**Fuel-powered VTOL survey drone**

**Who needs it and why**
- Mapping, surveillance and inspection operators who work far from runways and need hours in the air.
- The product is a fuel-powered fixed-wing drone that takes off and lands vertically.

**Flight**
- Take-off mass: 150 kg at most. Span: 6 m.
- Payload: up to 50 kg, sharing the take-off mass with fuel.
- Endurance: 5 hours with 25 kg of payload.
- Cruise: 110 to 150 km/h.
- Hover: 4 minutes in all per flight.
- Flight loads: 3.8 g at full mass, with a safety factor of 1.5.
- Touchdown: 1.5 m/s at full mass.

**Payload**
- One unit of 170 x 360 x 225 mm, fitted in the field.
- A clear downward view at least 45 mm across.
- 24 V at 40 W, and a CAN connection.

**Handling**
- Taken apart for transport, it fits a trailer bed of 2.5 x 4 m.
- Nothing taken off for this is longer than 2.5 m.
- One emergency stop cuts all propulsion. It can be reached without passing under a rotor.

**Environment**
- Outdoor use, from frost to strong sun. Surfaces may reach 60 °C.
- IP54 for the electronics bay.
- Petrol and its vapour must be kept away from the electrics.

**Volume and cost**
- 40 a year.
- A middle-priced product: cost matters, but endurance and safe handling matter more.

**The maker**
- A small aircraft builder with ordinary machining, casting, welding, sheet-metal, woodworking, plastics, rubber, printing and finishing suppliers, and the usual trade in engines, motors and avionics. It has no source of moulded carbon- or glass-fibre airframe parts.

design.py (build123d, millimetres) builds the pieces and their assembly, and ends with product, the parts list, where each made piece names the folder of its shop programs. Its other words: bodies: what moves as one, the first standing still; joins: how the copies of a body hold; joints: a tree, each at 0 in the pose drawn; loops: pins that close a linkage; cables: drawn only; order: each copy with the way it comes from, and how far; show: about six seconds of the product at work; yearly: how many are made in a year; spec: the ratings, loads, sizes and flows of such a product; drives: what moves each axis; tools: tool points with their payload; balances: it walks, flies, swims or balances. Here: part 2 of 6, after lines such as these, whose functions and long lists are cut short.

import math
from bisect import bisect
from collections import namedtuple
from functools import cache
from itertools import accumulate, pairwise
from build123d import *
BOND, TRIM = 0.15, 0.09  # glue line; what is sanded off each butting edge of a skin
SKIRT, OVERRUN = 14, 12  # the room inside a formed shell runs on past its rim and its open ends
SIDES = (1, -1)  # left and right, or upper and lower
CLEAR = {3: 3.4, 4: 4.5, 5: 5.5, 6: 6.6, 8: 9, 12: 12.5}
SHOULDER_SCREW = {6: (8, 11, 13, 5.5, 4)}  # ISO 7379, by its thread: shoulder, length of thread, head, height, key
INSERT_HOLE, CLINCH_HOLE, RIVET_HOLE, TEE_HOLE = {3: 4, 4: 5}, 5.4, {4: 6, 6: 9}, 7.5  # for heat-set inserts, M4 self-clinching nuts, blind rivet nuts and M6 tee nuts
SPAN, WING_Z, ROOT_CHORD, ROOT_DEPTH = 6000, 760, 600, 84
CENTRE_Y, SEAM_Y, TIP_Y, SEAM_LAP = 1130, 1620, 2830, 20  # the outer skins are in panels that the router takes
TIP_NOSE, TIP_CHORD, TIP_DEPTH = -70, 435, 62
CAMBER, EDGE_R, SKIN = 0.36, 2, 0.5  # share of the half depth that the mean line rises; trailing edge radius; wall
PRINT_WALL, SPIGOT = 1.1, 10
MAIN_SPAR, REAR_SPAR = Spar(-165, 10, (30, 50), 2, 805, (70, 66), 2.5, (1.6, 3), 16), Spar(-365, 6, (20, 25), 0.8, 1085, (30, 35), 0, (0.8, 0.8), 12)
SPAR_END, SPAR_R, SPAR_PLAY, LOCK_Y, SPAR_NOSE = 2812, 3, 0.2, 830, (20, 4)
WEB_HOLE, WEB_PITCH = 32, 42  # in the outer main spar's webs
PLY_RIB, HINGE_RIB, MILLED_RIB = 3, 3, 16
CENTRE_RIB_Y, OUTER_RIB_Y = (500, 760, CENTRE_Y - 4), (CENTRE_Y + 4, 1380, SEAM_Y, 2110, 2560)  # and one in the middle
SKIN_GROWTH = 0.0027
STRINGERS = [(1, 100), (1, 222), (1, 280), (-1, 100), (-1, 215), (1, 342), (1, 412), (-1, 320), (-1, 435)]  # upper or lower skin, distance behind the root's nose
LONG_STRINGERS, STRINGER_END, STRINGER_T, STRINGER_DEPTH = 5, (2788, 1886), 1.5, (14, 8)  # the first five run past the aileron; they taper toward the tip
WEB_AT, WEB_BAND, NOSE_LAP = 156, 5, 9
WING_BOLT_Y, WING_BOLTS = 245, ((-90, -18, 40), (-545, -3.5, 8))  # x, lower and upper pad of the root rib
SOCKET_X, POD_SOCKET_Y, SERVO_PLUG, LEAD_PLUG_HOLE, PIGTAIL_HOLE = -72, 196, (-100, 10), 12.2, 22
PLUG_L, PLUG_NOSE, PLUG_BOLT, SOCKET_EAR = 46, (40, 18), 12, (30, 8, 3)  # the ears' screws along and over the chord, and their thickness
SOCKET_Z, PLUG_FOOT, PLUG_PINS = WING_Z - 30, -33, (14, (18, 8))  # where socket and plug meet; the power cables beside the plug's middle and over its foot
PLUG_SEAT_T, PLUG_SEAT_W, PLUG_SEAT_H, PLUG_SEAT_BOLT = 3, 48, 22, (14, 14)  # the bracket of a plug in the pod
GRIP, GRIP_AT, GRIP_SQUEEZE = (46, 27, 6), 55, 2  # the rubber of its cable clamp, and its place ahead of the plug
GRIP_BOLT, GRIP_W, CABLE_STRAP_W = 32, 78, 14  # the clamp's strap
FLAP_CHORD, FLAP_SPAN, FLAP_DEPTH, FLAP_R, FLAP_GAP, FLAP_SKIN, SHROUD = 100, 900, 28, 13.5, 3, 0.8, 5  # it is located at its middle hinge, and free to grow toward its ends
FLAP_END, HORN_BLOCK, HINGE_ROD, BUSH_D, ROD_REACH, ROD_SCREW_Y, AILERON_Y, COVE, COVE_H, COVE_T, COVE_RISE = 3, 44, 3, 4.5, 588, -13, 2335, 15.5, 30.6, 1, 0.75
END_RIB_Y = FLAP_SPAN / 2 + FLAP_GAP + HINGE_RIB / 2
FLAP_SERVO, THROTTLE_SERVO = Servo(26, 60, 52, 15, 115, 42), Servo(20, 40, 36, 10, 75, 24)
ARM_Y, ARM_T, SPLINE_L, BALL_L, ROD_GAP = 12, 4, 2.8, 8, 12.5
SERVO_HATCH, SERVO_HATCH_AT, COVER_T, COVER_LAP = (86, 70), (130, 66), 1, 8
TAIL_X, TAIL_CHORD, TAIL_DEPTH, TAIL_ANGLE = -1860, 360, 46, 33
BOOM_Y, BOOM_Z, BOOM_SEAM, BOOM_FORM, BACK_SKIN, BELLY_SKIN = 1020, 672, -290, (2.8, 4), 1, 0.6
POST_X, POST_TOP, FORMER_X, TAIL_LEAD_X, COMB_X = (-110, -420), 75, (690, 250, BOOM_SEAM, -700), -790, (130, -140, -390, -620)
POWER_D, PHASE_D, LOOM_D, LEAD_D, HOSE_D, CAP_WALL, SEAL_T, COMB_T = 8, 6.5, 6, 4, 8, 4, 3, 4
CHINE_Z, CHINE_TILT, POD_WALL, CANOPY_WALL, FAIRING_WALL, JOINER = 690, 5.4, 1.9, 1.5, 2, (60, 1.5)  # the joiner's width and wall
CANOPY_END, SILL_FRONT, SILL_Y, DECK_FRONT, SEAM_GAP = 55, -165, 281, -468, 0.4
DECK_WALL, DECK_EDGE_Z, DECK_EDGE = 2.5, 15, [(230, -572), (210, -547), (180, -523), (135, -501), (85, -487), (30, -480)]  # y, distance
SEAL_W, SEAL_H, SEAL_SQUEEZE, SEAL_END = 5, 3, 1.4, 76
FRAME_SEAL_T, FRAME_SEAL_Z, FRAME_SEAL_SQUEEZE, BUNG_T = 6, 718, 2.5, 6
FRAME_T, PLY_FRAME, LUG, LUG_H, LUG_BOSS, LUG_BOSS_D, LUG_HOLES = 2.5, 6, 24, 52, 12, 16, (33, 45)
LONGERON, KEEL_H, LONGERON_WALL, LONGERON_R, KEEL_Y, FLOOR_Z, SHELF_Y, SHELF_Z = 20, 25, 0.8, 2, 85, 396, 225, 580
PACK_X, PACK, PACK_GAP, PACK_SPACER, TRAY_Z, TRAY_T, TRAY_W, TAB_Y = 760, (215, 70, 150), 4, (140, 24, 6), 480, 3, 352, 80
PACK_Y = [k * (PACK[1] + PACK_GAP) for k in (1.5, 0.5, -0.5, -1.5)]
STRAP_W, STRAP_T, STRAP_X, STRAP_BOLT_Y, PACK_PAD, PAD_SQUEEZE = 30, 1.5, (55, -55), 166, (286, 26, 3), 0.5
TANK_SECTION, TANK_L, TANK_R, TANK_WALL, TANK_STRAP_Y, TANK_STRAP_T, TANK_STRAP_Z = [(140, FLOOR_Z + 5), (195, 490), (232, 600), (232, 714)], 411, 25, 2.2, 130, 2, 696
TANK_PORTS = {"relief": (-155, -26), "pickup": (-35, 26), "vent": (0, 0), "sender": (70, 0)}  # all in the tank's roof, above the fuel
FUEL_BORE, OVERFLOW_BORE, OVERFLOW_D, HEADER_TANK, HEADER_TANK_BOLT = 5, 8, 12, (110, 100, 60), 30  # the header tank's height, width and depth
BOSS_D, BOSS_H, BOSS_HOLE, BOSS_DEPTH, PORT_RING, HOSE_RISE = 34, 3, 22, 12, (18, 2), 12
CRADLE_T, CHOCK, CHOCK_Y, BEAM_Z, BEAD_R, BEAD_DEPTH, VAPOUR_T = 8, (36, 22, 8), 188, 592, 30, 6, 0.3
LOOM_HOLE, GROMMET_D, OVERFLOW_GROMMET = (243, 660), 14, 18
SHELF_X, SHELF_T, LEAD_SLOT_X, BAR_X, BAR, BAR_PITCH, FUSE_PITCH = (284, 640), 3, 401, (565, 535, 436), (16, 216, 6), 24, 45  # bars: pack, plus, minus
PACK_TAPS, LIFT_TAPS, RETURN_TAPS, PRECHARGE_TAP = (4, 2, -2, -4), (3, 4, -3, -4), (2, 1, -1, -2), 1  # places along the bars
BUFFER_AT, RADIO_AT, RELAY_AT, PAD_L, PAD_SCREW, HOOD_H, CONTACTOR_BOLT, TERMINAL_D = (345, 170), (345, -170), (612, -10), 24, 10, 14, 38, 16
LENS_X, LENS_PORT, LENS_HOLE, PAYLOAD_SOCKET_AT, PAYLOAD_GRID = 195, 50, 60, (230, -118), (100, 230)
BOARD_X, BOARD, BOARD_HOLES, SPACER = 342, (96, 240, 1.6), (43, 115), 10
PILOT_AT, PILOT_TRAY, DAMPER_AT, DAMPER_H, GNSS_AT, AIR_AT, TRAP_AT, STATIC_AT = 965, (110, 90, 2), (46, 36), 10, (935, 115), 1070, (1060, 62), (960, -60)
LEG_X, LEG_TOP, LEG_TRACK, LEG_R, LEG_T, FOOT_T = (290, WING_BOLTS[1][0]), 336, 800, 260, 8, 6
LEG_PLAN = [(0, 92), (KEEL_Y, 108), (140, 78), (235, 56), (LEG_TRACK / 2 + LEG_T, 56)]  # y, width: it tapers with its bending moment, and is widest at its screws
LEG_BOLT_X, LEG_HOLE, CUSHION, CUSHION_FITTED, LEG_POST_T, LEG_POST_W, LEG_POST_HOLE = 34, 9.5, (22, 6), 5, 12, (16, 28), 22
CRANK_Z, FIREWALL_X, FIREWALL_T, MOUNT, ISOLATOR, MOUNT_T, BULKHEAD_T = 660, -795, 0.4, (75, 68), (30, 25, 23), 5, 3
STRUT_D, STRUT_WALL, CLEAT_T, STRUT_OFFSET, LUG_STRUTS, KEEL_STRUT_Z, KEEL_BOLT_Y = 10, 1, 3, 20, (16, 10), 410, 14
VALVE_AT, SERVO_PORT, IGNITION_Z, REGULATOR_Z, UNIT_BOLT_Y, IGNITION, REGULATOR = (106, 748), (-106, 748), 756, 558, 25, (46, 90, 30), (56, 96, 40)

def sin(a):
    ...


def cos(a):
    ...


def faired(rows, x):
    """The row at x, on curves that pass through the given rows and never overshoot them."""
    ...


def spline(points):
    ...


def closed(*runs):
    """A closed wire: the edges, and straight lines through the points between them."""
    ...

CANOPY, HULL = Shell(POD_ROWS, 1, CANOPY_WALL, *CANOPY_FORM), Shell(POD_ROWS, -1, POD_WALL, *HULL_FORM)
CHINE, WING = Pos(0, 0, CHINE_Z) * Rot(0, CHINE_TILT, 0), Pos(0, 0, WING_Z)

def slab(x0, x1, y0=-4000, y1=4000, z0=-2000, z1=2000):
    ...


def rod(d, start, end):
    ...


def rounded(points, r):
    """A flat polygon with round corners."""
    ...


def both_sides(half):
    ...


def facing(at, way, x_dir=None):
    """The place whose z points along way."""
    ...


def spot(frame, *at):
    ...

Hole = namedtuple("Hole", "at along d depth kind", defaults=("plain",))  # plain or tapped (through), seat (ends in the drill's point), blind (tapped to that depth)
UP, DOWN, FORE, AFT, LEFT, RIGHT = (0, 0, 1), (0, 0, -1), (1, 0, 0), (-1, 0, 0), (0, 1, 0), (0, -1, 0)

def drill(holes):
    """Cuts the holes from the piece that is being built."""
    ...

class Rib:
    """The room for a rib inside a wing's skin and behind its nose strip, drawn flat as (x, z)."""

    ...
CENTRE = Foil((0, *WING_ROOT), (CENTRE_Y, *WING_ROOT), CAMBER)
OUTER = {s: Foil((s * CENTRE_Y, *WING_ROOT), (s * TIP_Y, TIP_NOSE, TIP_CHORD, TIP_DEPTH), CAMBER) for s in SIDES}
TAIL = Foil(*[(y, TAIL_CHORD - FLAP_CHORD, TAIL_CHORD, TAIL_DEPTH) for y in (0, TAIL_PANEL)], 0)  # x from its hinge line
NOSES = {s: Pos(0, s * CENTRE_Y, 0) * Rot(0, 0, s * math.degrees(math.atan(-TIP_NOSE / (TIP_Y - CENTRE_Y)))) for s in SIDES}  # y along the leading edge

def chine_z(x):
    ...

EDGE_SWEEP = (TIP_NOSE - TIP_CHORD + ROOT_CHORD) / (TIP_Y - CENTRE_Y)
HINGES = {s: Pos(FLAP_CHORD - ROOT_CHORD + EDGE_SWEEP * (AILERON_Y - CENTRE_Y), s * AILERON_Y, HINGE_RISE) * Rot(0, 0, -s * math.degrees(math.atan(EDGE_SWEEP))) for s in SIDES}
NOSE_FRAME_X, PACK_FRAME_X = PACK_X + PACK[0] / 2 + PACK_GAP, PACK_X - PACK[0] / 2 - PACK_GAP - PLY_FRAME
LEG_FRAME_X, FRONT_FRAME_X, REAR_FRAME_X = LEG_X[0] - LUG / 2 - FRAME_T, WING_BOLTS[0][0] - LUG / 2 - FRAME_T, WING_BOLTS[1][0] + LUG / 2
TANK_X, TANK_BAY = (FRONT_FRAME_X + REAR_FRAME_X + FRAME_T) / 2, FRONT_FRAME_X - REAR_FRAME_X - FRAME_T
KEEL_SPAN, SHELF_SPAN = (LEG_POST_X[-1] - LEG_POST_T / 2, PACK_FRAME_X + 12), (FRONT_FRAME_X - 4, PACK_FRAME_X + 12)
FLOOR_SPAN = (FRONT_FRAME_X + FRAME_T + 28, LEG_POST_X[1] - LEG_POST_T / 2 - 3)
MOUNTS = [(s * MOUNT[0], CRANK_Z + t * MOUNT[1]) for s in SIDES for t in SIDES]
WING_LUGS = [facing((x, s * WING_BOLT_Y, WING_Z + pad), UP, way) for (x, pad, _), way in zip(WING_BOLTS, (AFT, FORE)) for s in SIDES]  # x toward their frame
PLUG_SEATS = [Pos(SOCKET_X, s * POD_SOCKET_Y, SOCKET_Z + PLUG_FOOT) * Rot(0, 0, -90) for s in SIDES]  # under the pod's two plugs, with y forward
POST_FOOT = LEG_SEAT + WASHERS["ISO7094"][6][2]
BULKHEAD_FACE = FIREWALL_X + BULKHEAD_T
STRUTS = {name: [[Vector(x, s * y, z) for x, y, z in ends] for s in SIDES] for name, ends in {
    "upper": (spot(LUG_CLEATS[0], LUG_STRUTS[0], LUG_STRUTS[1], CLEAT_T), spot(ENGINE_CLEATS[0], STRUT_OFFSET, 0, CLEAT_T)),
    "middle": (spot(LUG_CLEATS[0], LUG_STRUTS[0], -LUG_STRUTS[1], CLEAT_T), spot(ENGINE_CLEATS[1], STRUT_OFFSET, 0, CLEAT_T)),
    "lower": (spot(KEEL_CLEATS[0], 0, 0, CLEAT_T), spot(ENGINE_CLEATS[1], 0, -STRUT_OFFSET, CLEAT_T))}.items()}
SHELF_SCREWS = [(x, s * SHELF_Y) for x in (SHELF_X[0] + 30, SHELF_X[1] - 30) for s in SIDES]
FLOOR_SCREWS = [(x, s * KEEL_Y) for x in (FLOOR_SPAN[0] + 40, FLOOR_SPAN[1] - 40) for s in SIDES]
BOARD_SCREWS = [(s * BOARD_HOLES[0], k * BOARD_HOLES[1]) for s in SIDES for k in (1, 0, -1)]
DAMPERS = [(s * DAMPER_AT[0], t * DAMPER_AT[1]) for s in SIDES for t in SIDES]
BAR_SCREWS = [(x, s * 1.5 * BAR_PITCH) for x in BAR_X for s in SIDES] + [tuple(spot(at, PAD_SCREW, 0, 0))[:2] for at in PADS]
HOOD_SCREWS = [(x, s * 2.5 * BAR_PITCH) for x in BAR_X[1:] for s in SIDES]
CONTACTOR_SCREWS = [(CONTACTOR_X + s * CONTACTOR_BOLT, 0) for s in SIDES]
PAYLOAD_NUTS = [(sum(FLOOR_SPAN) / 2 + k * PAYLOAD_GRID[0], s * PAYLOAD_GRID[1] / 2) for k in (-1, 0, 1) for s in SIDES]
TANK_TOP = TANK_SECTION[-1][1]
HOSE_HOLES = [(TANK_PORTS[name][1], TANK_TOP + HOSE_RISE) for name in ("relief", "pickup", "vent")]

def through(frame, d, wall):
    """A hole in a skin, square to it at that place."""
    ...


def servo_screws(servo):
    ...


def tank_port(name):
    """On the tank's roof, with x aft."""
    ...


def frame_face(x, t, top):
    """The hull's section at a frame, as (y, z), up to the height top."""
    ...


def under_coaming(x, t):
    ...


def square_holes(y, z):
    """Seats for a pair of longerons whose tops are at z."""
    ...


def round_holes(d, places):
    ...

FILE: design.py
def lug_holes(lugs):
    round_holes(CLEAR[5], [tuple(spot(lug, 0, 0, -z))[1:] for lug in lugs for z in LUG_HOLES])


def tray_frame(x, half):
    """An open plywood frame at one end of the lift packs"""
    add(frame_face(x, PLY_FRAME, under_coaming(x, PLY_FRAME)))
    add(rounded(both_sides([(half - 45, TRAY_Z + 28), (half, TRAY_Z + 90), (half, 800)]), 20), mode=Mode.SUBTRACT)
    with Locations(*[(s * TAB_Y, TRAY_Z - TRAY_T) for s in SIDES]):
        Rectangle(40 + 2 * BOND, 0.75 * PLY_FRAME, align=(Align.CENTER, Align.MIN), mode=Mode.SUBTRACT)
    with Locations((0, TRAY_Z - 38)):
        SlotOverall(120, 36, mode=Mode.SUBTRACT)


def make_nose_frame():
    with BuildPart() as part:
        with BuildSketch(Plane.YZ):
            tray_frame(NOSE_FRAME_X, 170)
        extrude(amount=PLY_FRAME)
    return part.part


def make_pack_frame():
    with BuildPart() as part:
        with BuildSketch(Plane.YZ):
            tray_frame(PACK_FRAME_X, 195)
            square_holes(KEEL_Y, FLOOR_Z)
            square_holes(SHELF_Y, SHELF_Z)
            round_holes(56, [(s * 152, 445) for s in SIDES])
        extrude(amount=PLY_FRAME)
    return part.part


def make_leg_frame():
    """Is solid at the bilge, where it carries the front leg"""
    with BuildPart() as part:
        with BuildSketch(Plane.YZ):
            add(frame_face(LEG_FRAME_X, FRAME_T, under_coaming(LEG_FRAME_X, FRAME_T)))
            add(rounded(both_sides([(150, FLOOR_Z + 12), (205, 490), (205, 595), (252, 612), (252, 800)]), 14), mode=Mode.SUBTRACT)
            square_holes(KEEL_Y, FLOOR_Z)
            square_holes(SHELF_Y, SHELF_Z)
            round_holes(30, [(0, 376), *[(s * 232, 510) for s in SIDES]])
        extrude(amount=FRAME_T)
    return part.part


LEG_POST_TAPS = [Hole((0, 0, POST_FOOT), UP, 6, 12, "blind")]
ENGINE_POST_TAPS = [Hole((-LEG_POST_T / 2, s * KEEL_BOLT_Y, KEEL_STRUT_Z), FORE, 5, LEG_POST_T, "tapped") for s in SIDES]


def make_post(head, taps):
    """Is bonded round a lower longeron; its foot passes through the hull and takes one of a leg's four screws"""
    (foot, ring), low = (w / 2 for w in LEG_POST_W), FLOOR_Z - KEEL_H
    with BuildPart() as part:
        with BuildSketch(Plane.YZ):
            add(rounded(both_sides([(foot, POST_FOOT), (foot, low - 9), (ring, low - 3), *head]), 1))
            with Locations((0, FLOOR_Z - KEEL_H / 2)):
                RectangleRounded(LONGERON + 2 * BOND, KEEL_H + 2 * BOND, 1, mode=Mode.SUBTRACT)
        extrude(amount=LEG_POST_T / 2, both=True)
        drill(taps)
    return part.part


def make_leg_post():
    return make_post([(LEG_POST_W[1] / 2, FLOOR_Z + 3.5)], LEG_POST_TAPS)


def make_engine_post():
    return make_post([(LEG_POST_W[1] / 2, FLOOR_Z - 4), *[(KEEL_BOLT_Y + 7, KEEL_STRUT_Z + s * 7) for s in SIDES[::-1]]], LEG_POST_TAPS + ENGINE_POST_TAPS)


def wing_frame(x, lugs, shoulder):
    """What both main frames share: the hull's section, a beam for the wing's lugs, and holes for the tank's straps and the looms."""
    add(frame_face(x, FRAME_T, shoulder))
    top = spot(lugs[0], 0, 0, -LUG_BOSS).Z
    add(rounded(both_sides([(WING_BOLT_Y + LUG / 2, top - 50), (WING_BOLT_Y + LUG / 2, top)]), 4))
    square_holes(KEEL_Y, FLOOR_Z)
    lug_holes(lugs)
    round_holes(CLEAR[4], [(s * TANK_STRAP_Y, TANK_STRAP_Z) for s in SIDES])
    round_holes(GROMMET_D, [(s * LOOM_HOLE[0], LOOM_HOLE[1]) for s in SIDES])


def make_front_frame():
    with BuildPart() as part:
        with BuildSketch(Plane.YZ):
            wing_frame(FRONT_FRAME_X, WING_LUGS[:2], under_coaming(FRONT_FRAME_X, FRAME_T))
            add(rounded(both_sides([(140, FLOOR_Z + 14), (200, 500), (205, BEAM_Z - 12)]), 25), mode=Mode.SUBTRACT)
            add(rounded(both_sides([(205, BEAM_Z + 12), (215, 684)]), 25), mode=Mode.SUBTRACT)
            square_holes(SHELF_Y, SHELF_Z)
            round_holes(CLEAR[4], [tuple(spot(at, *hole.at))[1:] for at in PLUG_SEATS for hole in SEAT_NUT_HOLES[:2]])
        extrude(amount=FRAME_T)
    return part.part


def make_vapour_wall():
    """Shuts the front frame's windows, so that petrol and its heavy vapour stay in the tank's drained bay, away from the packs and the busbars"""
    with BuildPart() as part:
        with BuildSketch(Plane.YZ):
            add(rounded(both_sides([(144, FLOOR_Z + 8), (206, 498), (211, SHELF_Z + 4), (221, 690)]), 25))
        extrude(amount=VAPOUR_T)
    return part.part


def make_frame_seal():
    """Foam on the front frame's aft face. The wing squeezes its free edge by a third, and its ends shut the corners between frame, coaming and fairing"""
    x, inner = FRONT_FRAME_X - FRAME_SEAL_T / 2, WING_BOLT_Y + LUG / 4
    foot, top = chine_z(x) - SEAL_SQUEEZE, WING_Z + CENTRE.under(-1, -x, 0).Z - SKIN - BOND + FRAME_SEAL_SQUEEZE
    levels = [foot + (top - foot) * k / 6 for k in range(7)]
    flank = [(CANOPY.along(tuple(spot(CHINE.inverse(), x, 0, z)), LEFT, FAIRING_WALL - SEAL_SQUEEZE, 400).Y, z) for z in levels]
    with BuildPart() as part:
        with BuildSketch(Plane.YZ):
            add(Face(closed(spline(flank), spline(both_sides(flank)[len(flank):]), *both_sides([(-inner, foot), (-inner, FRAME_SEAL_Z)]))))
        extrude(amount=-FRAME_SEAL_T)
    return part.part


def make_bung(high):
    """Rubber, 0.2 tight all round and set in fuel-proof sealant: it shuts a longeron's end in the tank's bay"""
    with BuildPart() as part:
        with BuildSketch(Plane.YZ):
            RectangleRounded(*(size - 2 * LONGERON_WALL + 0.4 for size in (LONGERON, high)), LONGERON_R - LONGERON_WALL + 0.2)
        extrude(amount=BUNG_T)
    return part.part


def make_lower_bung():
    return make_bung(KEEL_H)


def make_upper_bung():
    return make_bung(LONGERON)


def make_rear_frame():
    """Carries the wing's rear bolts, the rear leg and the header tank"""
    with BuildPart() as part:
        with BuildSketch(Plane.YZ):
            wing_frame(REAR_FRAME_X, WING_LUGS[2:], chine_z(REAR_FRAME_X + FRAME_T) - 0.5)
            add(rounded(both_sides([(115, FLOOR_Z + 16), (175, 495), (195, BEAM_Z - 16)]), 25), mode=Mode.SUBTRACT)
            add(rounded(both_sides([(203, BEAM_Z + 16), (212, 686)]), 25), mode=Mode.SUBTRACT)
            round_holes(OVERFLOW_GROMMET, HOSE_HOLES[:1])
            round_holes(GROMMET_D, HOSE_HOLES[1:])
            round_holes(CLEAR[4], [(s * HEADER_TANK_BOLT, BEAM_Z) for s in SIDES])
            round_holes(26, [(0, 386), *[(s * y, z) for s in SIDES for y, z in ((42, 387), (62, 714), (96, 714), (164, 714), (198, 714))]])
        extrude(amount=FRAME_T)
    return part.part


def firewall_holes(port):
    """The leads of ignition and regulator come through holes that these units' own bases close."""
    round_holes(CLEAR[8], MOUNTS)
    round_holes(CLEAR[12], [VALVE_AT])
    round_holes(port, [SERVO_PORT])
    round_holes(12, [(0, IGNITION_Z - 8), (0, REGULATOR_Z)])
    round_holes(CLEAR[4], [(s * UNIT_BOLT_Y, z) for s in SIDES for z in (IGNITION_Z, REGULATOR_Z)])


def make_firewall():
    """Stainless sheet; it closes the hull and the rear deck. Ignition, regulator and fuel cock stand on its engine side, in the open air."""
    top = chine_z(FIREWALL_X) - 0.5
    with BuildPart() as part:
        with BuildSketch(Plane.YZ):
            add(frame_face(FIREWALL_X - FIREWALL_T, FIREWALL_T, top))
            crown = [spot(CHINE, *CANOPY.along(tuple(spot(CHINE.inverse(), FIREWALL_X - FIREWALL_T, y, top + 1)), UP, DECK_WALL + 1, 40)) for y in range(-120, 121, 30)]
            add(Face(closed(spline([(p.Y, p.Z) for p in crown]), (134, top - 2), (-134, top - 2))))
            firewall_holes(GROMMET_D)
        extrude(amount=-FIREWALL_T)
    return part.part


def make_engine_bulkhead():
    """Backs the firewall, and ties the engine's four rubber mounts together; the struts carry it, and its edge only keeps the hull's end in shape"""
    with BuildPart() as part:
        with BuildSketch(Plane.YZ):
            add(frame_face(FIREWALL_X, BULKHEAD_T, chine_z(BULKHEAD_FACE) - 0.5))
            firewall_holes(GROMMET_D + 5)
            with Locations((0, CRANK_Z)):
                RectangleRounded(2 * MOUNT[0] - 24, 2 * MOUNT[1] - 16, 16, mode=Mode.SUBTRACT)
            for s in SIDES:
                add(rounded([(s * y, z) for y, z in ((MOUNT[0] + 10, 614), (106, 614), (120, 660), (126, 708), (MOUNT[0] + 10, 708))], 8), mode=Mode.SUBTRACT)
                round_holes(30, [(s * 56, REGULATOR_Z)])
            with Locations((0, REGULATOR_Z - 38)):
                SlotOverall(100, 36, mode=Mode.SUBTRACT)
        extrude(amount=BULKHEAD_T)
    return part.part


# The engine hangs on two welded frames of three struts each, which are bolted to the wing's rear lugs and to the lower longerons' ends. At 3 g and full
# thrust a strut takes about 600 N, and buckles at 7 kN.
def make_cleat(outline, d, bolts, struts):
    """Each strut is TIG-welded over a hole, which vents it."""
    with BuildPart() as part:
        with BuildSketch():
            add(rounded(outline, 6))
            round_holes(CLEAR[d], bolts)
            round_holes(CLEAT_T, struts)
        extrude(amount=CLEAT_T)
    return part.part


def make_upper_cleat():
    reach = STRUT_OFFSET + STRUT_D
    return make_cleat([(-10, -10), (reach, -10), (reach, 10), (-10, 10)], 8, [(0, 0)], [(STRUT_OFFSET, 0)])

def make_lower_cleat():
    reach = STRUT_OFFSET + STRUT_D
    return make_cleat([(-10, 10), (-10, -reach), (8, -reach), (reach, -8), (reach, 10)], 8, [(0, 0)], [(STRUT_OFFSET, 0), (0, -STRUT_OFFSET)])


def make_lug_cleat():
    x, y = (v + STRUT_D for v in LUG_STRUTS)
    return make_cleat([(-8, -14), (6, -y), (x, -y), (x, y), (6, y), (-8, 14)], 5, [(0, s * (LUG_HOLES[1] - LUG_HOLES[0]) / 2) for s in SIDES], [(LUG_STRUTS[0], s * LUG_STRUTS[1]) for s in SIDES])


def make_keel_cleat():
    half = KEEL_BOLT_Y + 7
    return make_cleat([(-half, -10), (half, -10), (half, 10), (-half, 10)], 5, [(s * KEEL_BOLT_Y, 0) for s in SIDES], [(0, 0)])


def strut_cut(name):
    """A strut's length, and the mitre of its two parallel cuts."""
    start, end = STRUTS[name][0]
    return (end - start).length, (end - start).get_angle(Vector(AFT))


def strut_places(name):
    return [facing(start, (end - start).cross(Vector(FORE)), end - start) for start, end in STRUTS[name]]


def make_strut(name):
    length, mitre = strut_cut(name)
    with BuildPart() as part:
        with BuildSketch(Plane.YZ.offset(-STRUT_D)):
            Circle(STRUT_D / 2)
            Circle(STRUT_D / 2 - STRUT_WALL, mode=Mode.SUBTRACT)
        extrude(amount=length + 2 * STRUT_D)
        for x, keep in ((0, Keep.TOP), (length, Keep.BOTTOM)):
            split(bisect_by=Plane((x, 0, 0), z_dir=(cos(mitre), -sin(mitre), 0)), keep=keep)
    return part.part


def make_upper_strut():
    return make_strut("upper")


def make_middle_strut():
    return make_strut("middle")


def make_lower_strut():
    return make_strut("lower")


def box_tube(w, h, wall, length, r=SPAR_R):
    """Stock tube along x from the origin, w across y and h across z."""
    with BuildSketch() as section:
        RectangleRounded(w, h, r)
        RectangleRounded(w - 2 * wall, h - 2 * wall, r - wall, mode=Mode.SUBTRACT)
    return Solid.extrude(Plane.YZ * section.face(), (length, 0, 0))


KEEL_HOLES, SHELF_HOLES = ([Hole((x - span[0], 0, high / 2), DOWN, RIVET_HOLE[4], 4) for x, y in screws if y > 0]
                           for screws, span, high in ((FLOOR_SCREWS, KEEL_SPAN, KEEL_H), (SHELF_SCREWS, SHELF_SPAN, LONGERON)))


def make_longeron(span, high, holes):
    with BuildPart() as part:
        add(box_tube(LONGERON, high, LONGERON_WALL, span[1] - span[0], LONGERON_R))
        drill(holes)
    return part.part


def make_lower_longeron():
    return make_longeron(KEEL_SPAN, KEEL_H, KEEL_HOLES)


def make_upper_longeron():
    return make_longeron(SHELF_SPAN, LONGERON, SHELF_HOLES)


LUG_TAPS = [Hole((0, 0, 0), DOWN, 8, 20, "blind")] + [Hole((LUG / 2, 0, -z), AFT, 5, LUG, "tapped") for z in LUG_HOLES]


def make_frame_lug():
    """Takes an M8 wing bolt; its boss passes through the skin, so that metal bears on metal"""
    with BuildPart() as part:
        with BuildSketch(Plane.XY.offset(-LUG_H)):
            RectangleRounded(LUG, LUG, 3)
        extrude(amount=LUG_H - LUG_BOSS)
        Cylinder(LUG_BOSS_D / 2, LUG_BOSS, align=(Align.CENTER, Align.CENTER, Align.MAX))
        drill(LUG_TAPS)
    return part.part


FLOOR_T, BATTEN_T = 6, 18
PAYLOAD_Z = FLOOR_Z + BATTEN_T  # the underside of the payload's floor


def make_payload_floor():
    """With six M6 tee nuts for the payload, which is lowered in units of up to 190 x 360 x 232 through the shaft behind the shelf, and an opening for its lens"""
    with BuildPart() as part:
        with BuildSketch():
            with Locations((sum(FLOOR_SPAN) / 2, 0)):
                RectangleRounded(FLOOR_SPAN[1] - FLOOR_SPAN[0], 280, 20)
            round_holes(TEE_HOLE, PAYLOAD_NUTS)
            round_holes(LENS_HOLE, [(LENS_X, 0)])
            round_holes(CLEAR[4], FLOOR_SCREWS)
        extrude(amount=FLOOR_T)
    return part.part


def make_floor_batten():
    """Lifts the payload's floor off a lower longeron, to where the hull is wide enough for the payload"""
    with BuildPart() as part:
        with BuildSketch():
            with Locations((sum(FLOOR_SPAN) / 2, 0)):
                Rectangle(FLOOR_SPAN[1] - FLOOR_SPAN[0], LONGERON)
            round_holes(CLEAR[4], [(x, 0) for x, y in FLOOR_SCREWS if y > 0])
        extrude(amount=BATTEN_T)
    return part.part


TRAY_HOLES = [Hole((x, s * STRAP_BOLT_Y, 0), DOWN, CLINCH_HOLE, TRAY_T) for x in STRAP_X for s in SIDES]


def make_pack_tray():
    gap = NOSE_FRAME_X - PACK_FRAME_X - PLY_FRAME
    with BuildPart() as part:
        with BuildSketch():
            RectangleRounded(gap, TRAY_W, 6)
            with Locations(*[(0, s * TAB_Y) for s in SIDES]):
                Rectangle(gap + 2 * PLY_FRAME, 40)
            with Locations(*[(x, y) for x in STRAP_X for y in PACK_Y]):
                RectangleRounded(84, 52, 12, mode=Mode.SUBTRACT)
        extrude(amount=-TRAY_T)
        drill(TRAY_HOLES)
    return part.part


def strip(points, t, r):
    """The section of a strip bent at right angles along a line through the middle of its thickness; r is the inside radius."""
    line = [Vector(*p) for p in points]
    ways = [(b - a).normalized() for a, b in zip(line, line[1:])]
    faces = []
    for side in SIDES:
        out = [Vector(-w.Y, w.X) * (side * t / 2) for w in ways]
        runs = [line[0] + out[0]]
        for k, corner in enumerate(line[1:-1]):
            centre = corner + (ways[k + 1] - ways[k]) * (r + t / 2)
            a, b = corner - ways[k] * (r + t / 2) + out[k], corner + ways[k + 1] * (r + t / 2) + out[k + 1]
            arc = [a, centre + (a + b - centre * 2).normalized() * (a - centre).length, b]
            runs.append(Edge.make_three_point_arc(*arc[::side]))
        faces += (runs + [line[-1] + out[-1]])[::side]
    return Face(closed(*faces))


STRAP_Y, STRAP_Z = PACK_Y[0] + PACK[1] / 2 + PACK_GAP, PACK[2] + PACK_PAD[2] - PAD_SQUEEZE  # inside the strap
PACK_STRAP = both_sides([(STRAP_BOLT_Y + 10, STRAP_T / 2), (STRAP_Y + STRAP_T / 2, STRAP_T / 2), (STRAP_Y + STRAP_T / 2, STRAP_Z + STRAP_T / 2)])
PACK_STRAP_HOLES = [Hole((0, s * STRAP_BOLT_Y, STRAP_T), DOWN, CLEAR[4], STRAP_T) for s in SIDES]
TANK_STRAP = both_sides([((TANK_BAY - TANK_STRAP_T) / 2, TANK_STRAP_Z - 10 - TANK_TOP), ((TANK_BAY - TANK_STRAP_T) / 2, TANK_STRAP_T / 2)])
TANK_STRAP_HOLES = [Hole((0, s * TANK_BAY / 2, TANK_STRAP_Z - TANK_TOP), (0, -s, 0), CLINCH_HOLE, TANK_STRAP_T) for s in SIDES]


def make_strap(line, t, holes, width=STRAP_W):
    with BuildPart() as part:
        extrude(Plane.YZ * strip(line, t, t), amount=width / 2, both=True)
        drill(holes)
    return part.part


def make_pack_strap():
    return make_strap(PACK_STRAP, STRAP_T, PACK_STRAP_HOLES)


def make_tank_strap():
    return make_strap(TANK_STRAP, TANK_STRAP_T, TANK_STRAP_HOLES)


PLUG_SEAT_BACK, PLUG_SEAT_HEAD = FRONT_FRAME_X + FRAME_T - SOCKET_X, (GRIP_AT - 10, GRIP_AT + 10)
PLUG_SEAT_LINE = [(PLUG_SEAT_BACK + PLUG_SEAT_T / 2, PLUG_SEAT_H), (PLUG_SEAT_BACK + PLUG_SEAT_T / 2, -PLUG_SEAT_T / 2), (PLUG_SEAT_HEAD[1], -PLUG_SEAT_T / 2)]
PLUG_SEAT_HOLES = [Hole((0, s * PLUG_BOLT, 0), DOWN, CLEAR[5], PLUG_SEAT_T) for s in SIDES]
SEAT_NUT_HOLES = ([Hole((s * PLUG_SEAT_BOLT[0], PLUG_SEAT_BACK, PLUG_SEAT_BOLT[1]), LEFT, CLINCH_HOLE, PLUG_SEAT_T) for s in SIDES]
                  + [Hole((s * GRIP_BOLT, GRIP_AT, 0), DOWN, CLINCH_HOLE, PLUG_SEAT_T) for s in SIDES])
CABLE_STRAP = both_sides([(GRIP_W / 2, STRAP_T / 2), ((GRIP[0] + STRAP_T) / 2, STRAP_T / 2), ((GRIP[0] + STRAP_T) / 2, GRIP[1] - GRIP_SQUEEZE + STRAP_T / 2)])
CABLE_STRAP_HOLES = [Hole((0, s * GRIP_BOLT, STRAP_T), DOWN, CLEAR[4], STRAP_T) for s in SIDES]


def make_plug_bracket():
    """Holds a power plug on the front frame, where the wing's socket comes down on it: the wing's bolts keep the two together"""
    with BuildPart() as part:
        extrude(Plane.YZ * strip(PLUG_SEAT_LINE, PLUG_SEAT_T, PLUG_SEAT_T), amount=PLUG_SEAT_W / 2, both=True)
        add(slab(-GRIP_W / 2, GRIP_W / 2, *PLUG_SEAT_HEAD, -PLUG_SEAT_T, 0))
        drill(PLUG_SEAT_HOLES + SEAT_NUT_HOLES)
    return part.part


def make_cable_grip():
    """Rubber, 0.5 tight on the four power cables and the loom, and squeezed by its strap. A knife's slit lets each of them in"""
    pitch, (high, low) = PLUG_PINS
    with BuildPart() as part:
        with BuildSketch(Plane.YZ):
            with Locations((0, GRIP[1] / 2)):
                RectangleRounded(*GRIP[:2], 3)
            with Locations(*[(s * pitch, (high + low) / 2) for s in SIDES]):
                SlotCenterToCenter(high - low, POWER_D - 0.5, rotation=90, mode=Mode.SUBTRACT)
            round_holes(LOOM_D - 0.5, [(0, (high + low) / 2)])
        extrude(amount=GRIP[2] / 2, both=True)
    return part.part


def make_cable_strap():
    return make_strap(CABLE_STRAP, STRAP_T, CABLE_STRAP_HOLES, CABLE_STRAP_W)


TANK_HOLES = [through(tank_port(name), BOSS_HOLE, TANK_WALL) for name in TANK_PORTS]


def tank_face(inset):
    return Face(Wire.make_polygon([Vector(*p) for p in both_sides(TANK_SECTION)]).offset_2d(-TANK_R - 10, kind=Kind.INTERSECTION).offset_2d(TANK_R + 10 - inset))


def tank_body(inset=0):
    with BuildPart() as part:
        with BuildSketch(Plane.YZ):
            add(tank_face(inset))
        extrude(amount=TANK_L / 2 - inset, both=True)
        fillet([e for k in (0, -1) for e in part.faces().sort_by(Axis.X)[k].edges()], TANK_R - inset)
        for s in SIDES:  # beads stiffen its top and its ends, where they also keep 8 clear of the straps' screws
            x, y, z = s * (TANK_L / 2 + BEAD_R - BEAD_DEPTH), s * TANK_STRAP_Y / 2, TANK_TOP + BEAD_R - BEAD_DEPTH
            add([rod(2 * (BEAD_R + inset), *ends) for ends in ([((x, t * TANK_STRAP_Y, 300), (x, t * TANK_STRAP_Y, 800)) for t in SIDES] + [((-300, y, z), (300, y, z))])], mode=Mode.SUBTRACT)
    return part.part


def make_tank():
    """48 litres, under the wing"""
    with BuildPart() as part:
        add(tank_body())
        add(tank_body(TANK_WALL), mode=Mode.SUBTRACT)
        drill(TANK_HOLES)
    return part.part


def make_rubber(length, width, t):
    with BuildPart() as part:
        with BuildSketch():
            RectangleRounded(length, width, 3)
        extrude(amount=t)
    return part.part


def make_tank_pad():
    """Squeezed 17 % by the straps"""
    return make_rubber(TANK_L - 2 * TANK_R - 10, LONGERON - 4, 6)


def make_tank_chock():
    """Squeezed between a main frame and the tank's end"""
    return make_rubber(*CHOCK)


def make_pack_pad():
    """Squeezed 17 % between a strap and the packs"""
    return make_rubber(*PACK_PAD)


def make_pack_spacer():
    """Foam, squeezed by a third: it gives each pack 4 all round for its tolerance and for swelling"""
    return make_rubber(*PACK_SPACER)


def make_tank_cradle():
    with BuildPart() as part:
        with BuildSketch(Plane.YZ):
            add(frame_face(TANK_X - CRADLE_T / 2, CRADLE_T, TANK_SECTION[2][1] - 40))
            add(tank_face(0.3), mode=Mode.SUBTRACT)
            with Locations(*[(s * KEEL_Y, FLOOR_Z) for s in SIDES]):
                RectangleRounded(LONGERON + 1, 2 * KEEL_H + 1, 1, mode=Mode.SUBTRACT)
        extrude(amount=CRADLE_T / 2, both=True)
    return part.part


def make_power_shelf():
    with BuildPart() as part:
        with BuildSketch():
            with Locations((sum(SHELF_X) / 2, 0)):
                RectangleRounded(SHELF_X[1] - SHELF_X[0], 2 * SHELF_Y + LONGERON, 10)
            round_holes(CLEAR[4], SHELF_SCREWS + BAR_SCREWS + CONTACTOR_SCREWS)
            round_holes(CLEAR[3], [(BOARD_X + x, y) for x, y in BOARD_SCREWS])
            round_holes(TERMINAL_D + 1, [(x, 0) for x in BAR_X[:2]])
            with Locations((LEAD_SLOT_X, 0)):
                SlotOverall(260, 12, rotation=90, mode=Mode.SUBTRACT)
            with Locations(*[(520, s * 164) for s in SIDES]):
                RectangleRounded(190, 80, 20, mode=Mode.SUBTRACT)
            with Locations((BOARD_X, 0)):
                RectangleRounded(66, 210, 20, mode=Mode.SUBTRACT)
        extrude(amount=SHELF_T)
    return part.part


BAR_TAPS = ([Hole((0, k * BAR_PITCH, BAR[2]), DOWN, 5, BAR[2], "tapped") for k in range(-4, 5) if k] + [Hole((0, 0, BAR[2]), DOWN, 8.5, BAR[2])]
            + [Hole((0, y, BAR[2]), DOWN, 4, BAR[2], "tapped") for _, y in BAR_SCREWS[:2] + HOOD_SCREWS[:2]])
PAD_TAPS = [Hole((x, 0, BAR[2]), DOWN, d, BAR[2], "tapped") for x, d in ((0, 5), (PAD_SCREW, 4))]
PAD_ENDS = ((PAD_SCREW - PAD_L) / 2, (PAD_SCREW + PAD_L) / 2)


def make_busbar():
    """Fed at its middle by one of the contactor's M8 studs, so that each half carries only its own side's current"""
    with BuildPart() as part:
        Box(*BAR, align=(Align.CENTER, Align.CENTER, Align.MIN))
        drill(BAR_TAPS)
    return part.part


def make_fuse_pad():
    with BuildPart() as part:
        add(slab(*PAD_ENDS, -BAR[0] / 2, BAR[0] / 2, 0, BAR[2]))
        drill(PAD_TAPS)
    return part.part


def make_hood(x0, x1, aft_taps, fore_taps, screws):
    """Each lug stands in a notch of the roof. The notch runs on down the wall to the rim, wide enough for the cable but not for a 12 finger,
    so the hood goes on and off with all lugs bolted down; z = 0 is the bars' top"""
    half, notch, slot = BAR[1] / 2 + 2.5, 5.6, POWER_D / 2 + 0.3
    with BuildPart() as part:
        add(slab(x0 - 2.5, x1 + 2.5, -half, half, 0.3 - BAR[2], HOOD_H + PRINT_WALL))
        add(slab(x0 - 2.5 + PRINT_WALL, x1 + 2.5 - PRINT_WALL, PRINT_WALL - half, half - PRINT_WALL, -BAR[2], HOOD_H), mode=Mode.SUBTRACT)
        for x, taps in ((x0, aft_taps), (x1, fore_taps)):
            for y in (k * BAR_PITCH for k in taps):
                add([slab(x - 2 * notch, x + 2 * notch, y - notch, y + notch, HOOD_H), slab(x - 3, x + 3, y - slot, y + slot)], mode=Mode.SUBTRACT)
        add([rod(9, (x, y, 0), (x, y, HOOD_H + 0.5)) for x, y in screws])
        drill([Hole((x, y, 0), UP, CLEAR[4], HOOD_H + PRINT_WALL) for x, y in screws])
    return part.part


def make_busbar_hood():
    """Over the pack and plus bars, the fuses and their pads, and the precharge relay, whose lead comes in through a slit that is open at the rim too."""
    with BuildPart() as part:
        add(make_hood(BAR_X[1] - FUSE_PITCH - PAD_ENDS[1], BAR_X[0] + FUSE_PITCH + PAD_ENDS[1], LIFT_TAPS, PACK_TAPS, HOOD_SCREWS[:2]))
        add(slab(RELAY_AT[0] - 2, SHELF_X[1], RELAY_AT[1] - 2, RELAY_AT[1] + 2), mode=Mode.SUBTRACT)
    return part.part


def make_minus_hood():
    return make_hood(BAR_X[2] - PAD_ENDS[1], BAR_X[2] + PAD_ENDS[1], LIFT_TAPS, RETURN_TAPS, HOOD_SCREWS[2:])


def make_distribution_board():
    with BuildPart() as part:
        with BuildSketch():
            Rectangle(*BOARD[:2])
            round_holes(3.2, BOARD_SCREWS)
        extrude(amount=BOARD[2])
    return part.part


def make_autopilot_tray():
    with BuildPart() as part:
        with BuildSketch():
            RectangleRounded(*PILOT_TRAY[:2], 8)
            round_holes(CLEAR[3], DAMPERS)
        extrude(amount=PILOT_TRAY[2])
    return part.part


LEG_LINE = both_sides([(LEG_TRACK / 2, FOOT_T), (LEG_TRACK / 2, LEG_TOP - LEG_T / 2)])
LEG_HOLES = [Hole((t * LEG_BOLT_X, s * KEEL_Y, LEG_TOP), DOWN, LEG_HOLE, LEG_T) for t in SIDES for s in SIDES]


def make_leg():
    """A leaf spring between rubber cushions, which let its middle bend too."""
    stations = [LEG_PLAN[-1][0] * k / 40 for k in range(-40, 41)]
    with BuildPart() as part:
        extrude(Plane.YZ * strip(LEG_LINE, LEG_T, LEG_R - LEG_T / 2), amount=LEG_PLAN[0][1], both=True)
        plan = Face(closed(*[spline([(s * faired(LEG_PLAN, abs(y))[0] / 2, y) for y in stations[::s]]) for s in SIDES]))
        extrude(plan, amount=2 * LEG_TOP, dir=UP, mode=Mode.INTERSECT)
        drill(LEG_HOLES)
    return part.part


def make_leg_cushion():
    """Squeezed by a sixth, as far as its screw's shoulder lets it"""
    with BuildPart() as part:
        with BuildSketch():
            Circle(CUSHION[0] / 2)
            Circle(SHOULDER_SCREW[6][0] / 2, mode=Mode.SUBTRACT)
        extrude(amount=CUSHION[1])
    return part.part


FOOT_WALL, FOOT_H, FOOT_POCKET = 2.5, 24, (LEG_PLAN[-1][1] + 0.1, LEG_T + 0.1)


def make_foot():
    with BuildPart() as part:
        with BuildSketch():
            RectangleRounded(LEG_PLAN[-1][1] + 2 * FOOT_WALL, LEG_T + 2 * FOOT_WALL, 3)
        extrude(amount=FOOT_H)
        fillet(part.edges().group_by(Axis.Z)[0], 2)
        with BuildSketch(Plane.XY.offset(FOOT_T)):
            Rectangle(*FOOT_POCKET)
        extrude(amount=FOOT_H, mode=Mode.SUBTRACT)
    return part.part


# ---------------------------------------------------------------- wing

def skin_room(foil, y0, y1, way):
    past = math.copysign(OVERRUN, y1 - y0)
    return foil.half(y0 - past, y1 + past, way, SKIN, SKIRT)


def wing_skin(foil, y0, y1, way):
    edge = math.copysign(TRIM, y1 - y0)
    return (foil.half(y0 + edge, y1 - edge, way) & slab(-2000, 2000, z0=way * TRIM, z1=way * 2000)).cut(skin_room(foil, y0, y1, way))


BOOM_HOLE_Y = round(BOOM_Y * (1 - SKIN_GROWTH / 2), 1)  # these holes clear the booms' posts and sockets, whether the skin is cold or warm
CENTRE_SKIN_HOLES = {
    1: [Hole((x, s * WING_BOLT_Y, top + 16), DOWN, 18, 24) for x, _, top in WING_BOLTS for s in SIDES],
    -1: [Hole((x, s * y, -32), UP, d, 30) for s in SIDES for x, y, d in [*[(x, WING_BOLT_Y, 18) for x, _, _ in WING_BOLTS], (SOCKET_X, POD_SOCKET_Y, PLUG_L + 2), (MAIN_SPAR.x, LOCK_Y, 18),
                                                                         *[(x, BOOM_HOLE_Y, 22) for x in POST_X], (SOCKET_X, BOOM_HOLE_Y, PLUG_L + 4)]]}


def make_centre_skin(way):
    """In one piece from end rib to end rib."""
    with BuildPart() as part:
        add(wing_skin(CENTRE, -CENTRE_Y, CENTRE_Y, way))
        drill(CENTRE_SKIN_HOLES[way])
    return part.part


def make_centre_upper_skin():
    return make_centre_skin(1)


def make_centre_lower_skin():
    return make_centre_skin(-1)


def flap_cuts(way):
    """What the router takes from a skin, as seen from above in the flap's frame: the flap's bay, and underneath a slot for the servo's arm and a hatch for the servo."""
    with BuildSketch() as cuts:
        with Locations((SHROUD - FLAP_CHORD * 0.6, 0)):
            RectangleRounded(FLAP_CHORD * 1.2, 2 * END_RIB_Y + HINGE_RIB, 3.2)
        if way < 0:
            with Locations((FLAP_SERVO.link, ARM_Y + ARM_T / 2)):
                RectangleRounded(52, ARM_T + 4, 3.2)
            with Locations(SERVO_HATCH_AT):
                RectangleRounded(*SERVO_HATCH, 6)
    return cuts.sketch


def under_cover(foil, frame, gap, past=0):
    """The wing's lower half over a servo's hatch, with a gap all round."""
    at, (long, wide) = spot(frame, *SERVO_HATCH_AT, 0), (size / 2 + COVER_LAP + past for size in SERVO_HATCH)
    return foil.half(at.Y - wide, at.Y + wide, -1, -gap, past) & slab(at.X - long, at.X + long)


def make_servo_cover(foil, frame):
    """Laps over the lower skin"""
    with BuildPart() as part:
        add(under_cover(foil, frame, BOND + COVER_T))
        add(under_cover(foil, frame, BOND, OVERRUN), mode=Mode.SUBTRACT)
    return part.part


def make_left_servo_cover():
    return make_servo_cover(OUTER[1], HINGES[1])


def make_right_servo_cover():
    return make_servo_cover(OUTER[-1], HINGES[-1])


def make_tail_servo_cover():
    return make_servo_cover(TAIL, Location())


INNER_PANEL, AILERON_PANEL = (CENTRE_Y + SEAM_GAP, SEAM_Y), (SEAM_Y, TIP_Y)


def make_outer_skin(panel, side, way):
    with BuildPart() as part:
        add(wing_skin(OUTER[side], side * panel[0], side * panel[1], way))
        if panel == AILERON_PANEL:
            extrude(HINGES[side] * flap_cuts(way), amount=60, both=True, mode=Mode.SUBTRACT)
    return part.part


def make_left_inner_upper_skin():
    return make_outer_skin(INNER_PANEL, 1, 1)


def make_left_inner_lower_skin():
    return make_outer_skin(INNER_PANEL, 1, -1)


def make_right_inner_upper_skin():
    return make_outer_skin(INNER_PANEL, -1, 1)


def make_right_inner_lower_skin():
    return make_outer_skin(INNER_PANEL, -1, -1)


def make_left_outer_upper_skin():
    return make_outer_skin(AILERON_PANEL, 1, 1)


def make_left_outer_lower_skin():
    return make_outer_skin(AILERON_PANEL, 1, -1)


def make_right_outer_upper_skin():
    return make_outer_skin(AILERON_PANEL, -1, 1)


def make_right_outer_lower_skin():
    return make_outer_skin(AILERON_PANEL, -1, -1)


def seam_room(side, way, inset, past=0):
    """The wing's upper or lower half on both sides of the skins' seam, from the nose strip to where the trailing edge closes."""
    foil = OUTER[side]
    nose, *_, edge = foil.side(side * (SEAM_Y + SEAM_LAP), 1, 0)
    body = foil.body(*(side * SEAM_Y + s * (SEAM_LAP + past) for s in SIDES[::-1]), inset, True)
    return body & slab(edge.X + 45 - past, nose.X - NOSE_LAP - 2 * BOND + past, z0=0, z1=way * 100)


def make_seam_strap(side, way):
    """Laps each skin panel by 20 from inside, so that no rib takes their pull"""
    with BuildPart() as part:
        add(seam_room(side, way, SKIN + BOND))
        add(seam_room(side, way, 2 * SKIN + BOND, OVERRUN), mode=Mode.SUBTRACT)
    return part.part


def make_left_upper_strap():
    return make_seam_strap(1, 1)


def make_left_lower_strap():
    return make_seam_strap(1, -1)


def make_right_upper_strap():
    return make_seam_strap(-1, 1)


def make_right_lower_strap():
    return make_seam_strap(-1, -1)


def nose_room(foil, frame, span, inset, past=0):
    """The wing's nose between two stations, in a frame whose y runs along the leading edge."""
    y0, y1 = sorted(span)
    body = frame.inverse() * foil.body(frame.position.Y + y0 - 40, frame.position.Y + y1 + 40, inset, True)
    return body & slab(-NOSE_LAP - past, 1, y0 - past, y1 + past)


NOSE_STRIPS = {"centre": (CENTRE, Location(), (1 - CENTRE_Y, CENTRE_Y - 1)), "tail": (TAIL, Pos(TAIL_CHORD - FLAP_CHORD, 0, 0), (-END_RIB_Y - 8, END_RIB_Y + 8)),
               **{hand: (OUTER[s], NOSES[s], (s * 2, s * (TIP_Y - CENTRE_Y - SPIGOT - 2))) for hand, s in zip(("left", "right"), SIDES)}}


def make_nose_strip(name):
    """Laps the upper and the lower skin from inside, all along the leading edge"""
    with BuildPart() as part:
        add(nose_room(*NOSE_STRIPS[name], SKIN + BOND))
        add(nose_room(*NOSE_STRIPS[name], 2 * SKIN + BOND, OVERRUN), mode=Mode.SUBTRACT)
    return part.part


def make_centre_nose_strip():
    return make_nose_strip("centre")


def make_left_nose_strip():
    return make_nose_strip("left")


def make_right_nose_strip():
    return make_nose_strip("right")


def make_tail_nose_strip():
    return make_nose_strip("tail")

def stringer_depth(y):
    return STRINGER_DEPTH[0] + (STRINGER_DEPTH[1] - STRINGER_DEPTH[0]) * max(y - CENTRE_Y, 0) / (TIP_Y - CENTRE_Y)


def along_skin(foil, way, back, y0, y1):
    """The place of a stringer: x runs from y0 toward y1, and z into the skin."""
    start, end = (foil.under(way, back, y) for y in (y0, y1))
    return WING * facing(start, (end - start).cross(Vector(0, 0, way)).cross(end - start), end - start)


MIDDLE_RUN, SIDE_RUN = ((a + MILLED_RIB / 2 + BOND, b - MILLED_RIB / 2 - BOND) for a, b in ((-WING_BOLT_Y, WING_BOLT_Y), (WING_BOLT_Y, BOOM_Y)))
LONG_RUN, SHORT_RUN = ((OUTER_RIB_Y[0] - PLY_RIB / 2, y) for y in STRINGER_END)
WEB_RUN = (OUTER_RIB_Y[0] + PLY_RIB / 2 + BOND, OUTER_RIB_Y[3] - PLY_RIB / 2 - 1)
SOCKET_RIB_Y = (POD_SOCKET_Y - (PLUG_L + PLY_RIB) / 2, BOOM_Y + (PLUG_L + PLY_RIB) / 2)


def make_stringer(run, depth=stringer_depth, ribs=()):
    """A web is slotted from below where it crosses a rib, and all are eased under a seam's strap"""
    length = run[1] - run[0]
    with BuildPart() as part:
        with BuildSketch(Plane.XZ):
            Polygon((0, 0), (0, -depth(run[0])), (length, -depth(run[1])), (length, 0), align=None)
            for y in ribs:
                with Locations((y - run[0], -WEB_BAND)):
                    Rectangle(PLY_RIB + 1.5, 40, align=(Align.CENTER, Align.MAX), mode=Mode.SUBTRACT)
            if run[0] < SEAM_Y < run[1]:
                with Locations((SEAM_Y - run[0], 0)):
                    Rectangle(2 * SEAM_LAP + 3, 2 * (SKIN + 2 * BOND), mode=Mode.SUBTRACT)
        extrude(amount=STRINGER_T / 2, both=True)
    return part.part


def make_middle_stringer():
    return make_stringer(MIDDLE_RUN)


def make_side_stringer():
    return make_stringer(SIDE_RUN)


def make_long_stringer():
    return make_stringer(LONG_RUN)


def make_short_stringer():
    return make_stringer(SHORT_RUN)


def web_depth(y):
    """From the upper skin down to the main spar."""
    foil, top = (CENTRE, MAIN_SPAR.rise + MAIN_SPAR.centre[1] / 2) if y < CENTRE_Y else (OUTER[1], MAIN_SPAR.outer[1] / 2)
    return foil.under(1, WEB_AT, y).Z - MAIN_SPAR.z - top - BOND


def make_middle_spar_web():
    return make_stringer(MIDDLE_RUN, web_depth, (-SOCKET_RIB_Y[0], 0, SOCKET_RIB_Y[0]))


def make_side_spar_web():
    return make_stringer(SIDE_RUN, web_depth, CENTRE_RIB_Y[:2])


def make_outer_spar_web():
    hinge_rib = spot(HINGES[1], *OUTER[1].under(1, WEB_AT, -END_RIB_Y, HINGES[1])).Y
    return make_stringer(WEB_RUN, web_depth, (*OUTER_RIB_Y[1:3], hinge_rib))


def box_bore(spar):
    return [size - 2 * wall for size, wall in zip(spar.centre, spar.walls)]


def spar_section(spar):
    with BuildSketch() as section:
        RectangleRounded(*spar.centre, SPAR_R)
        RectangleRounded(*box_bore(spar), SPAR_R - spar.walls[0], mode=Mode.SUBTRACT)
    return section.face()


MAIN_SPAR_HOLES = [Hole((0, s * LOCK_Y, -MAIN_SPAR.centre[1] / 2), UP, CLEAR[6], 4) for s in SIDES]
OUTER_SPAR_HOLES = [Hole((LOCK_Y - MAIN_SPAR.start, 0, -MAIN_SPAR.outer[1] / 2), UP, RIVET_HOLE[6], 4)]
HINGE_RIB_Y = [AILERON_Y + k * END_RIB_Y - EDGE_SWEEP * (MAIN_SPAR.x - HINGES[1].position.X) for k in (-1, 0, 1)]  # where they cross the main spar
# From the second rib out, the webs are lightened by five holes a bay; the spar is nowhere stressed more there than at its root
WEB_HOLES = [Hole((round((a + b) / 2) + k * WEB_PITCH - MAIN_SPAR.start, MAIN_SPAR.outer[0] / 2, 0), RIGHT, WEB_HOLE, MAIN_SPAR.outer[0])
             for a, b in pairwise(sorted([*OUTER_RIB_Y[1:], *HINGE_RIB_Y])) for k in range(-2, 3)]
GUIDE_HOLES = [Hole((0, 0, MAIN_SPAR.rise - MAIN_SPAR.centre[1] / 2), UP, CLEAR[6], 8)]


def make_centre_spar(spar, holes=()):
    with BuildPart() as part:
        extrude(Plane.XZ * spar_section(spar), amount=CENTRE_Y, both=True)
        drill(holes)
    return part.part


def make_centre_main_spar():
    """A torsion box for the booms' pitching moments"""
    return make_centre_spar(MAIN_SPAR, MAIN_SPAR_HOLES)


def make_centre_rear_spar():
    """Drawn tube"""
    return make_centre_spar(REAR_SPAR)


def make_guide(spar, float_x, holes=()):
    """Bonded into a centre spar with the outer wing's joiner in it, so that all of a side's guides are in line"""
    with BuildPart() as part:
        with BuildSketch(Plane.XZ):
            with Locations((0, spar.rise)):
                RectangleRounded(*(size - 2 * BOND for size in box_bore(spar)), SPAR_R - 1)
            RectangleRounded(spar.outer[0] + 2 * (SPAR_PLAY + float_x), spar.outer[1] + 2 * SPAR_PLAY, SPAR_R + SPAR_PLAY, mode=Mode.SUBTRACT)
        extrude(amount=spar.guide / 2, both=True)
        drill(holes)
    return part.part


def make_main_guide():
    return make_guide(MAIN_SPAR, 0, GUIDE_HOLES)


def make_rear_guide():
    """Holds the rear joiner up and down only, so that the spars' pitch is free."""
    return make_guide(REAR_SPAR, 0.8)


def make_spar_nose(spar):
    """Leads a joiner into its guides"""
    length, taper = SPAR_NOSE
    with BuildPart() as part:
        for x, inset in ((0, BOND), (-length, taper)):
            with BuildSketch(Plane.YZ.offset(x)):
                RectangleRounded(*(size - 2 * inset for size in spar.outer), SPAR_R)
        loft()
        for inset, x0, x1, mode in ((spar.wall + BOND, 0, SPIGOT, Mode.ADD), (taper + 1.5, -length, SPIGOT, Mode.SUBTRACT)):
            with BuildSketch(Plane.YZ.offset(x0)):
                RectangleRounded(*(size - 2 * inset for size in spar.outer), 2)
            extrude(amount=x1 - x0, mode=mode)
    return part.part


def make_main_spar_nose():
    return make_spar_nose(MAIN_SPAR)


def make_rear_spar_nose():
    return make_spar_nose(REAR_SPAR)


def make_outer_spar(spar, holes=()):
    """Drawn tube; its inner end is the joiner"""
    with BuildPart() as part:
        add(box_tube(*spar.outer, spar.wall, SPAR_END - spar.start))
        drill(holes)
    return part.part


def make_outer_main_spar():
    return make_outer_spar(MAIN_SPAR, OUTER_SPAR_HOLES + WEB_HOLES)


def make_outer_rear_spar():
    return make_outer_spar(REAR_SPAR)


def spar_holes(section, frame=Location(), y=0):
    """Seats for both spars in a rib that stands at y in that frame."""
    for spar in (MAIN_SPAR, REAR_SPAR):
        a, b = (spot(frame.inverse(), spar.x, end, spar.z + (spar.rise if section == "centre" else 0)) for end in (0, SPAR_END))
        at, skew = a + (b - a) * ((y - a.Y) / (b.Y - a.Y)), abs((b - a).X / (b - a).Y)
        w, h = getattr(spar, section)
        with Locations((at.X, at.Z)):
            RectangleRounded(w * math.hypot(1, skew) + skew * HINGE_RIB + 2 * BOND, h + 2 * BOND, SPAR_R + BOND, mode=Mode.SUBTRACT)


def notches(rib, t, lines, web):
    """Seats for the stringers, each on a pad that reaches into the windows, and for the spar's web; the rib's section was taken at its outer face."""
    for way, back in lines + [(1, WEB_AT)] * web:
        inner, outer = (rib.foil.under(way, back, y, rib.frame) for y in (rib.y - t, rib.y))
        depth = WEB_BAND + 0.5 if back == WEB_AT else stringer_depth(spot(rib.frame, *inner).Y) + BOND
        at = Pos((inner.X + outer.X) / 2, outer.Z)
        if back != WEB_AT:
            add(rib.face & at * SlotOverall(2 * depth + 11, 12, rotation=90, mode=Mode.PRIVATE))
        add(at * Rectangle(STRINGER_T + abs(inner.X - outer.X) + 2 * BOND, 2 * depth, mode=Mode.PRIVATE), mode=Mode.SUBTRACT)


def windows(rib, spans, rim):
    for span in spans:
        add(rib.window(*span, rim), mode=Mode.SUBTRACT)


def ahead_of(x):
    with Locations((x, 0)):
        Rectangle(900, 200, align=(Align.MIN, Align.CENTER), mode=Mode.INTERSECT)


def make_box_rib(spans, lines, holes):
    """A plywood rib of the centre wing"""
    rib = Rib(CENTRE, 0)
    with BuildPart() as part:
        with BuildSketch(Plane.XZ):
            add(rib.face)
            windows(rib, [*spans, (-234, -342), (-392, -490)], 8)
            notches(rib, PLY_RIB, lines, True)
            spar_holes("centre")
            for d, places in holes:
                round_holes(d, places)
        extrude(amount=PLY_RIB / 2, both=True)
    return part.part


def make_centre_rib():
    return make_box_rib([(-32, -86)], STRINGERS, [(LEAD_PLUG_HOLE, [SERVO_PLUG])])


UPPER_STRINGERS = [line for line in STRINGERS if line[0] > 0]


def make_socket_rib():
    """A wing socket is screwed flat against its solid nose."""
    return make_box_rib([], UPPER_STRINGERS, [(CLEAR[4], [(SOCKET_X + s * SOCKET_EAR[0], SOCKET_EAR[1]) for s in SIDES]), (8, [(SOCKET_X, SERVO_PLUG[1])])])


def make_outer_rib(k):
    """The one at the skins' seam stands inside their straps"""
    y = OUTER_RIB_Y[k]
    rib, nose = Rib(OUTER[1], y + PLY_RIB / 2, inset=(2 if y == SEAM_Y else 1) * (SKIN + BOND)), TIP_NOSE * (y - CENTRE_Y) / (TIP_Y - CENTRE_Y)
    with BuildPart() as part:
        with BuildSketch(Plane.XZ):
            add(rib.face)
            windows(rib, [(nose - 32, -138 if k else -82), (-192, -343), *[(-387, -470)] * (y <= SEAM_Y)], 8)
            notches(rib, PLY_RIB, STRINGERS if y <= SEAM_Y else STRINGERS[:LONG_STRINGERS], 0 < k < 3)
            spar_holes("outer")
            if y > SEAM_Y:
                ahead_of(spot(HINGES[1], COVE + COVE_T + 1.7 * BOND, y - AILERON_Y, 0).X)
            if not k:
                round_holes(PIGTAIL_HOLE, [SERVO_PLUG])
        extrude(amount=PLY_RIB / 2, both=True)
    return part.part


def make_first_rib():
    return make_outer_rib(0)


def make_second_rib():
    return make_outer_rib(1)


def make_third_rib():
    return make_outer_rib(2)


def make_fourth_rib():
    return make_outer_rib(3)


def make_fifth_rib():
    return make_outer_rib(4)


BUSH_HOLES = [Hole((0, HINGE_RIB / 2, 0), RIGHT, BUSH_D, HINGE_RIB)]


def servo_taps(droop=0):
    return [Hole(tuple(spot(Rot(0, -droop, 0), FLAP_SERVO.link + x, HINGE_RIB / 2, z)), RIGHT, 3, HINGE_RIB, "tapped") for x, z in servo_screws(FLAP_SERVO)]


def servo_bay(droop=0):
    """Cuts a rib back to a tongue for the flap's middle hinge, and opens it for the servo."""
    ahead_of(COVE)
    with Locations(Rot(0, 0, droop)):
        with Locations((COVE / 2 - 2.5, 0)):
            SlotOverall(COVE + 9, 14)
        with Locations((FLAP_SERVO.link - FLAP_SERVO.back + FLAP_SERVO.length / 2, 0)):
            RectangleRounded(FLAP_SERVO.length + 0.6, FLAP_SERVO.width + 0.6, 2, mode=Mode.SUBTRACT)
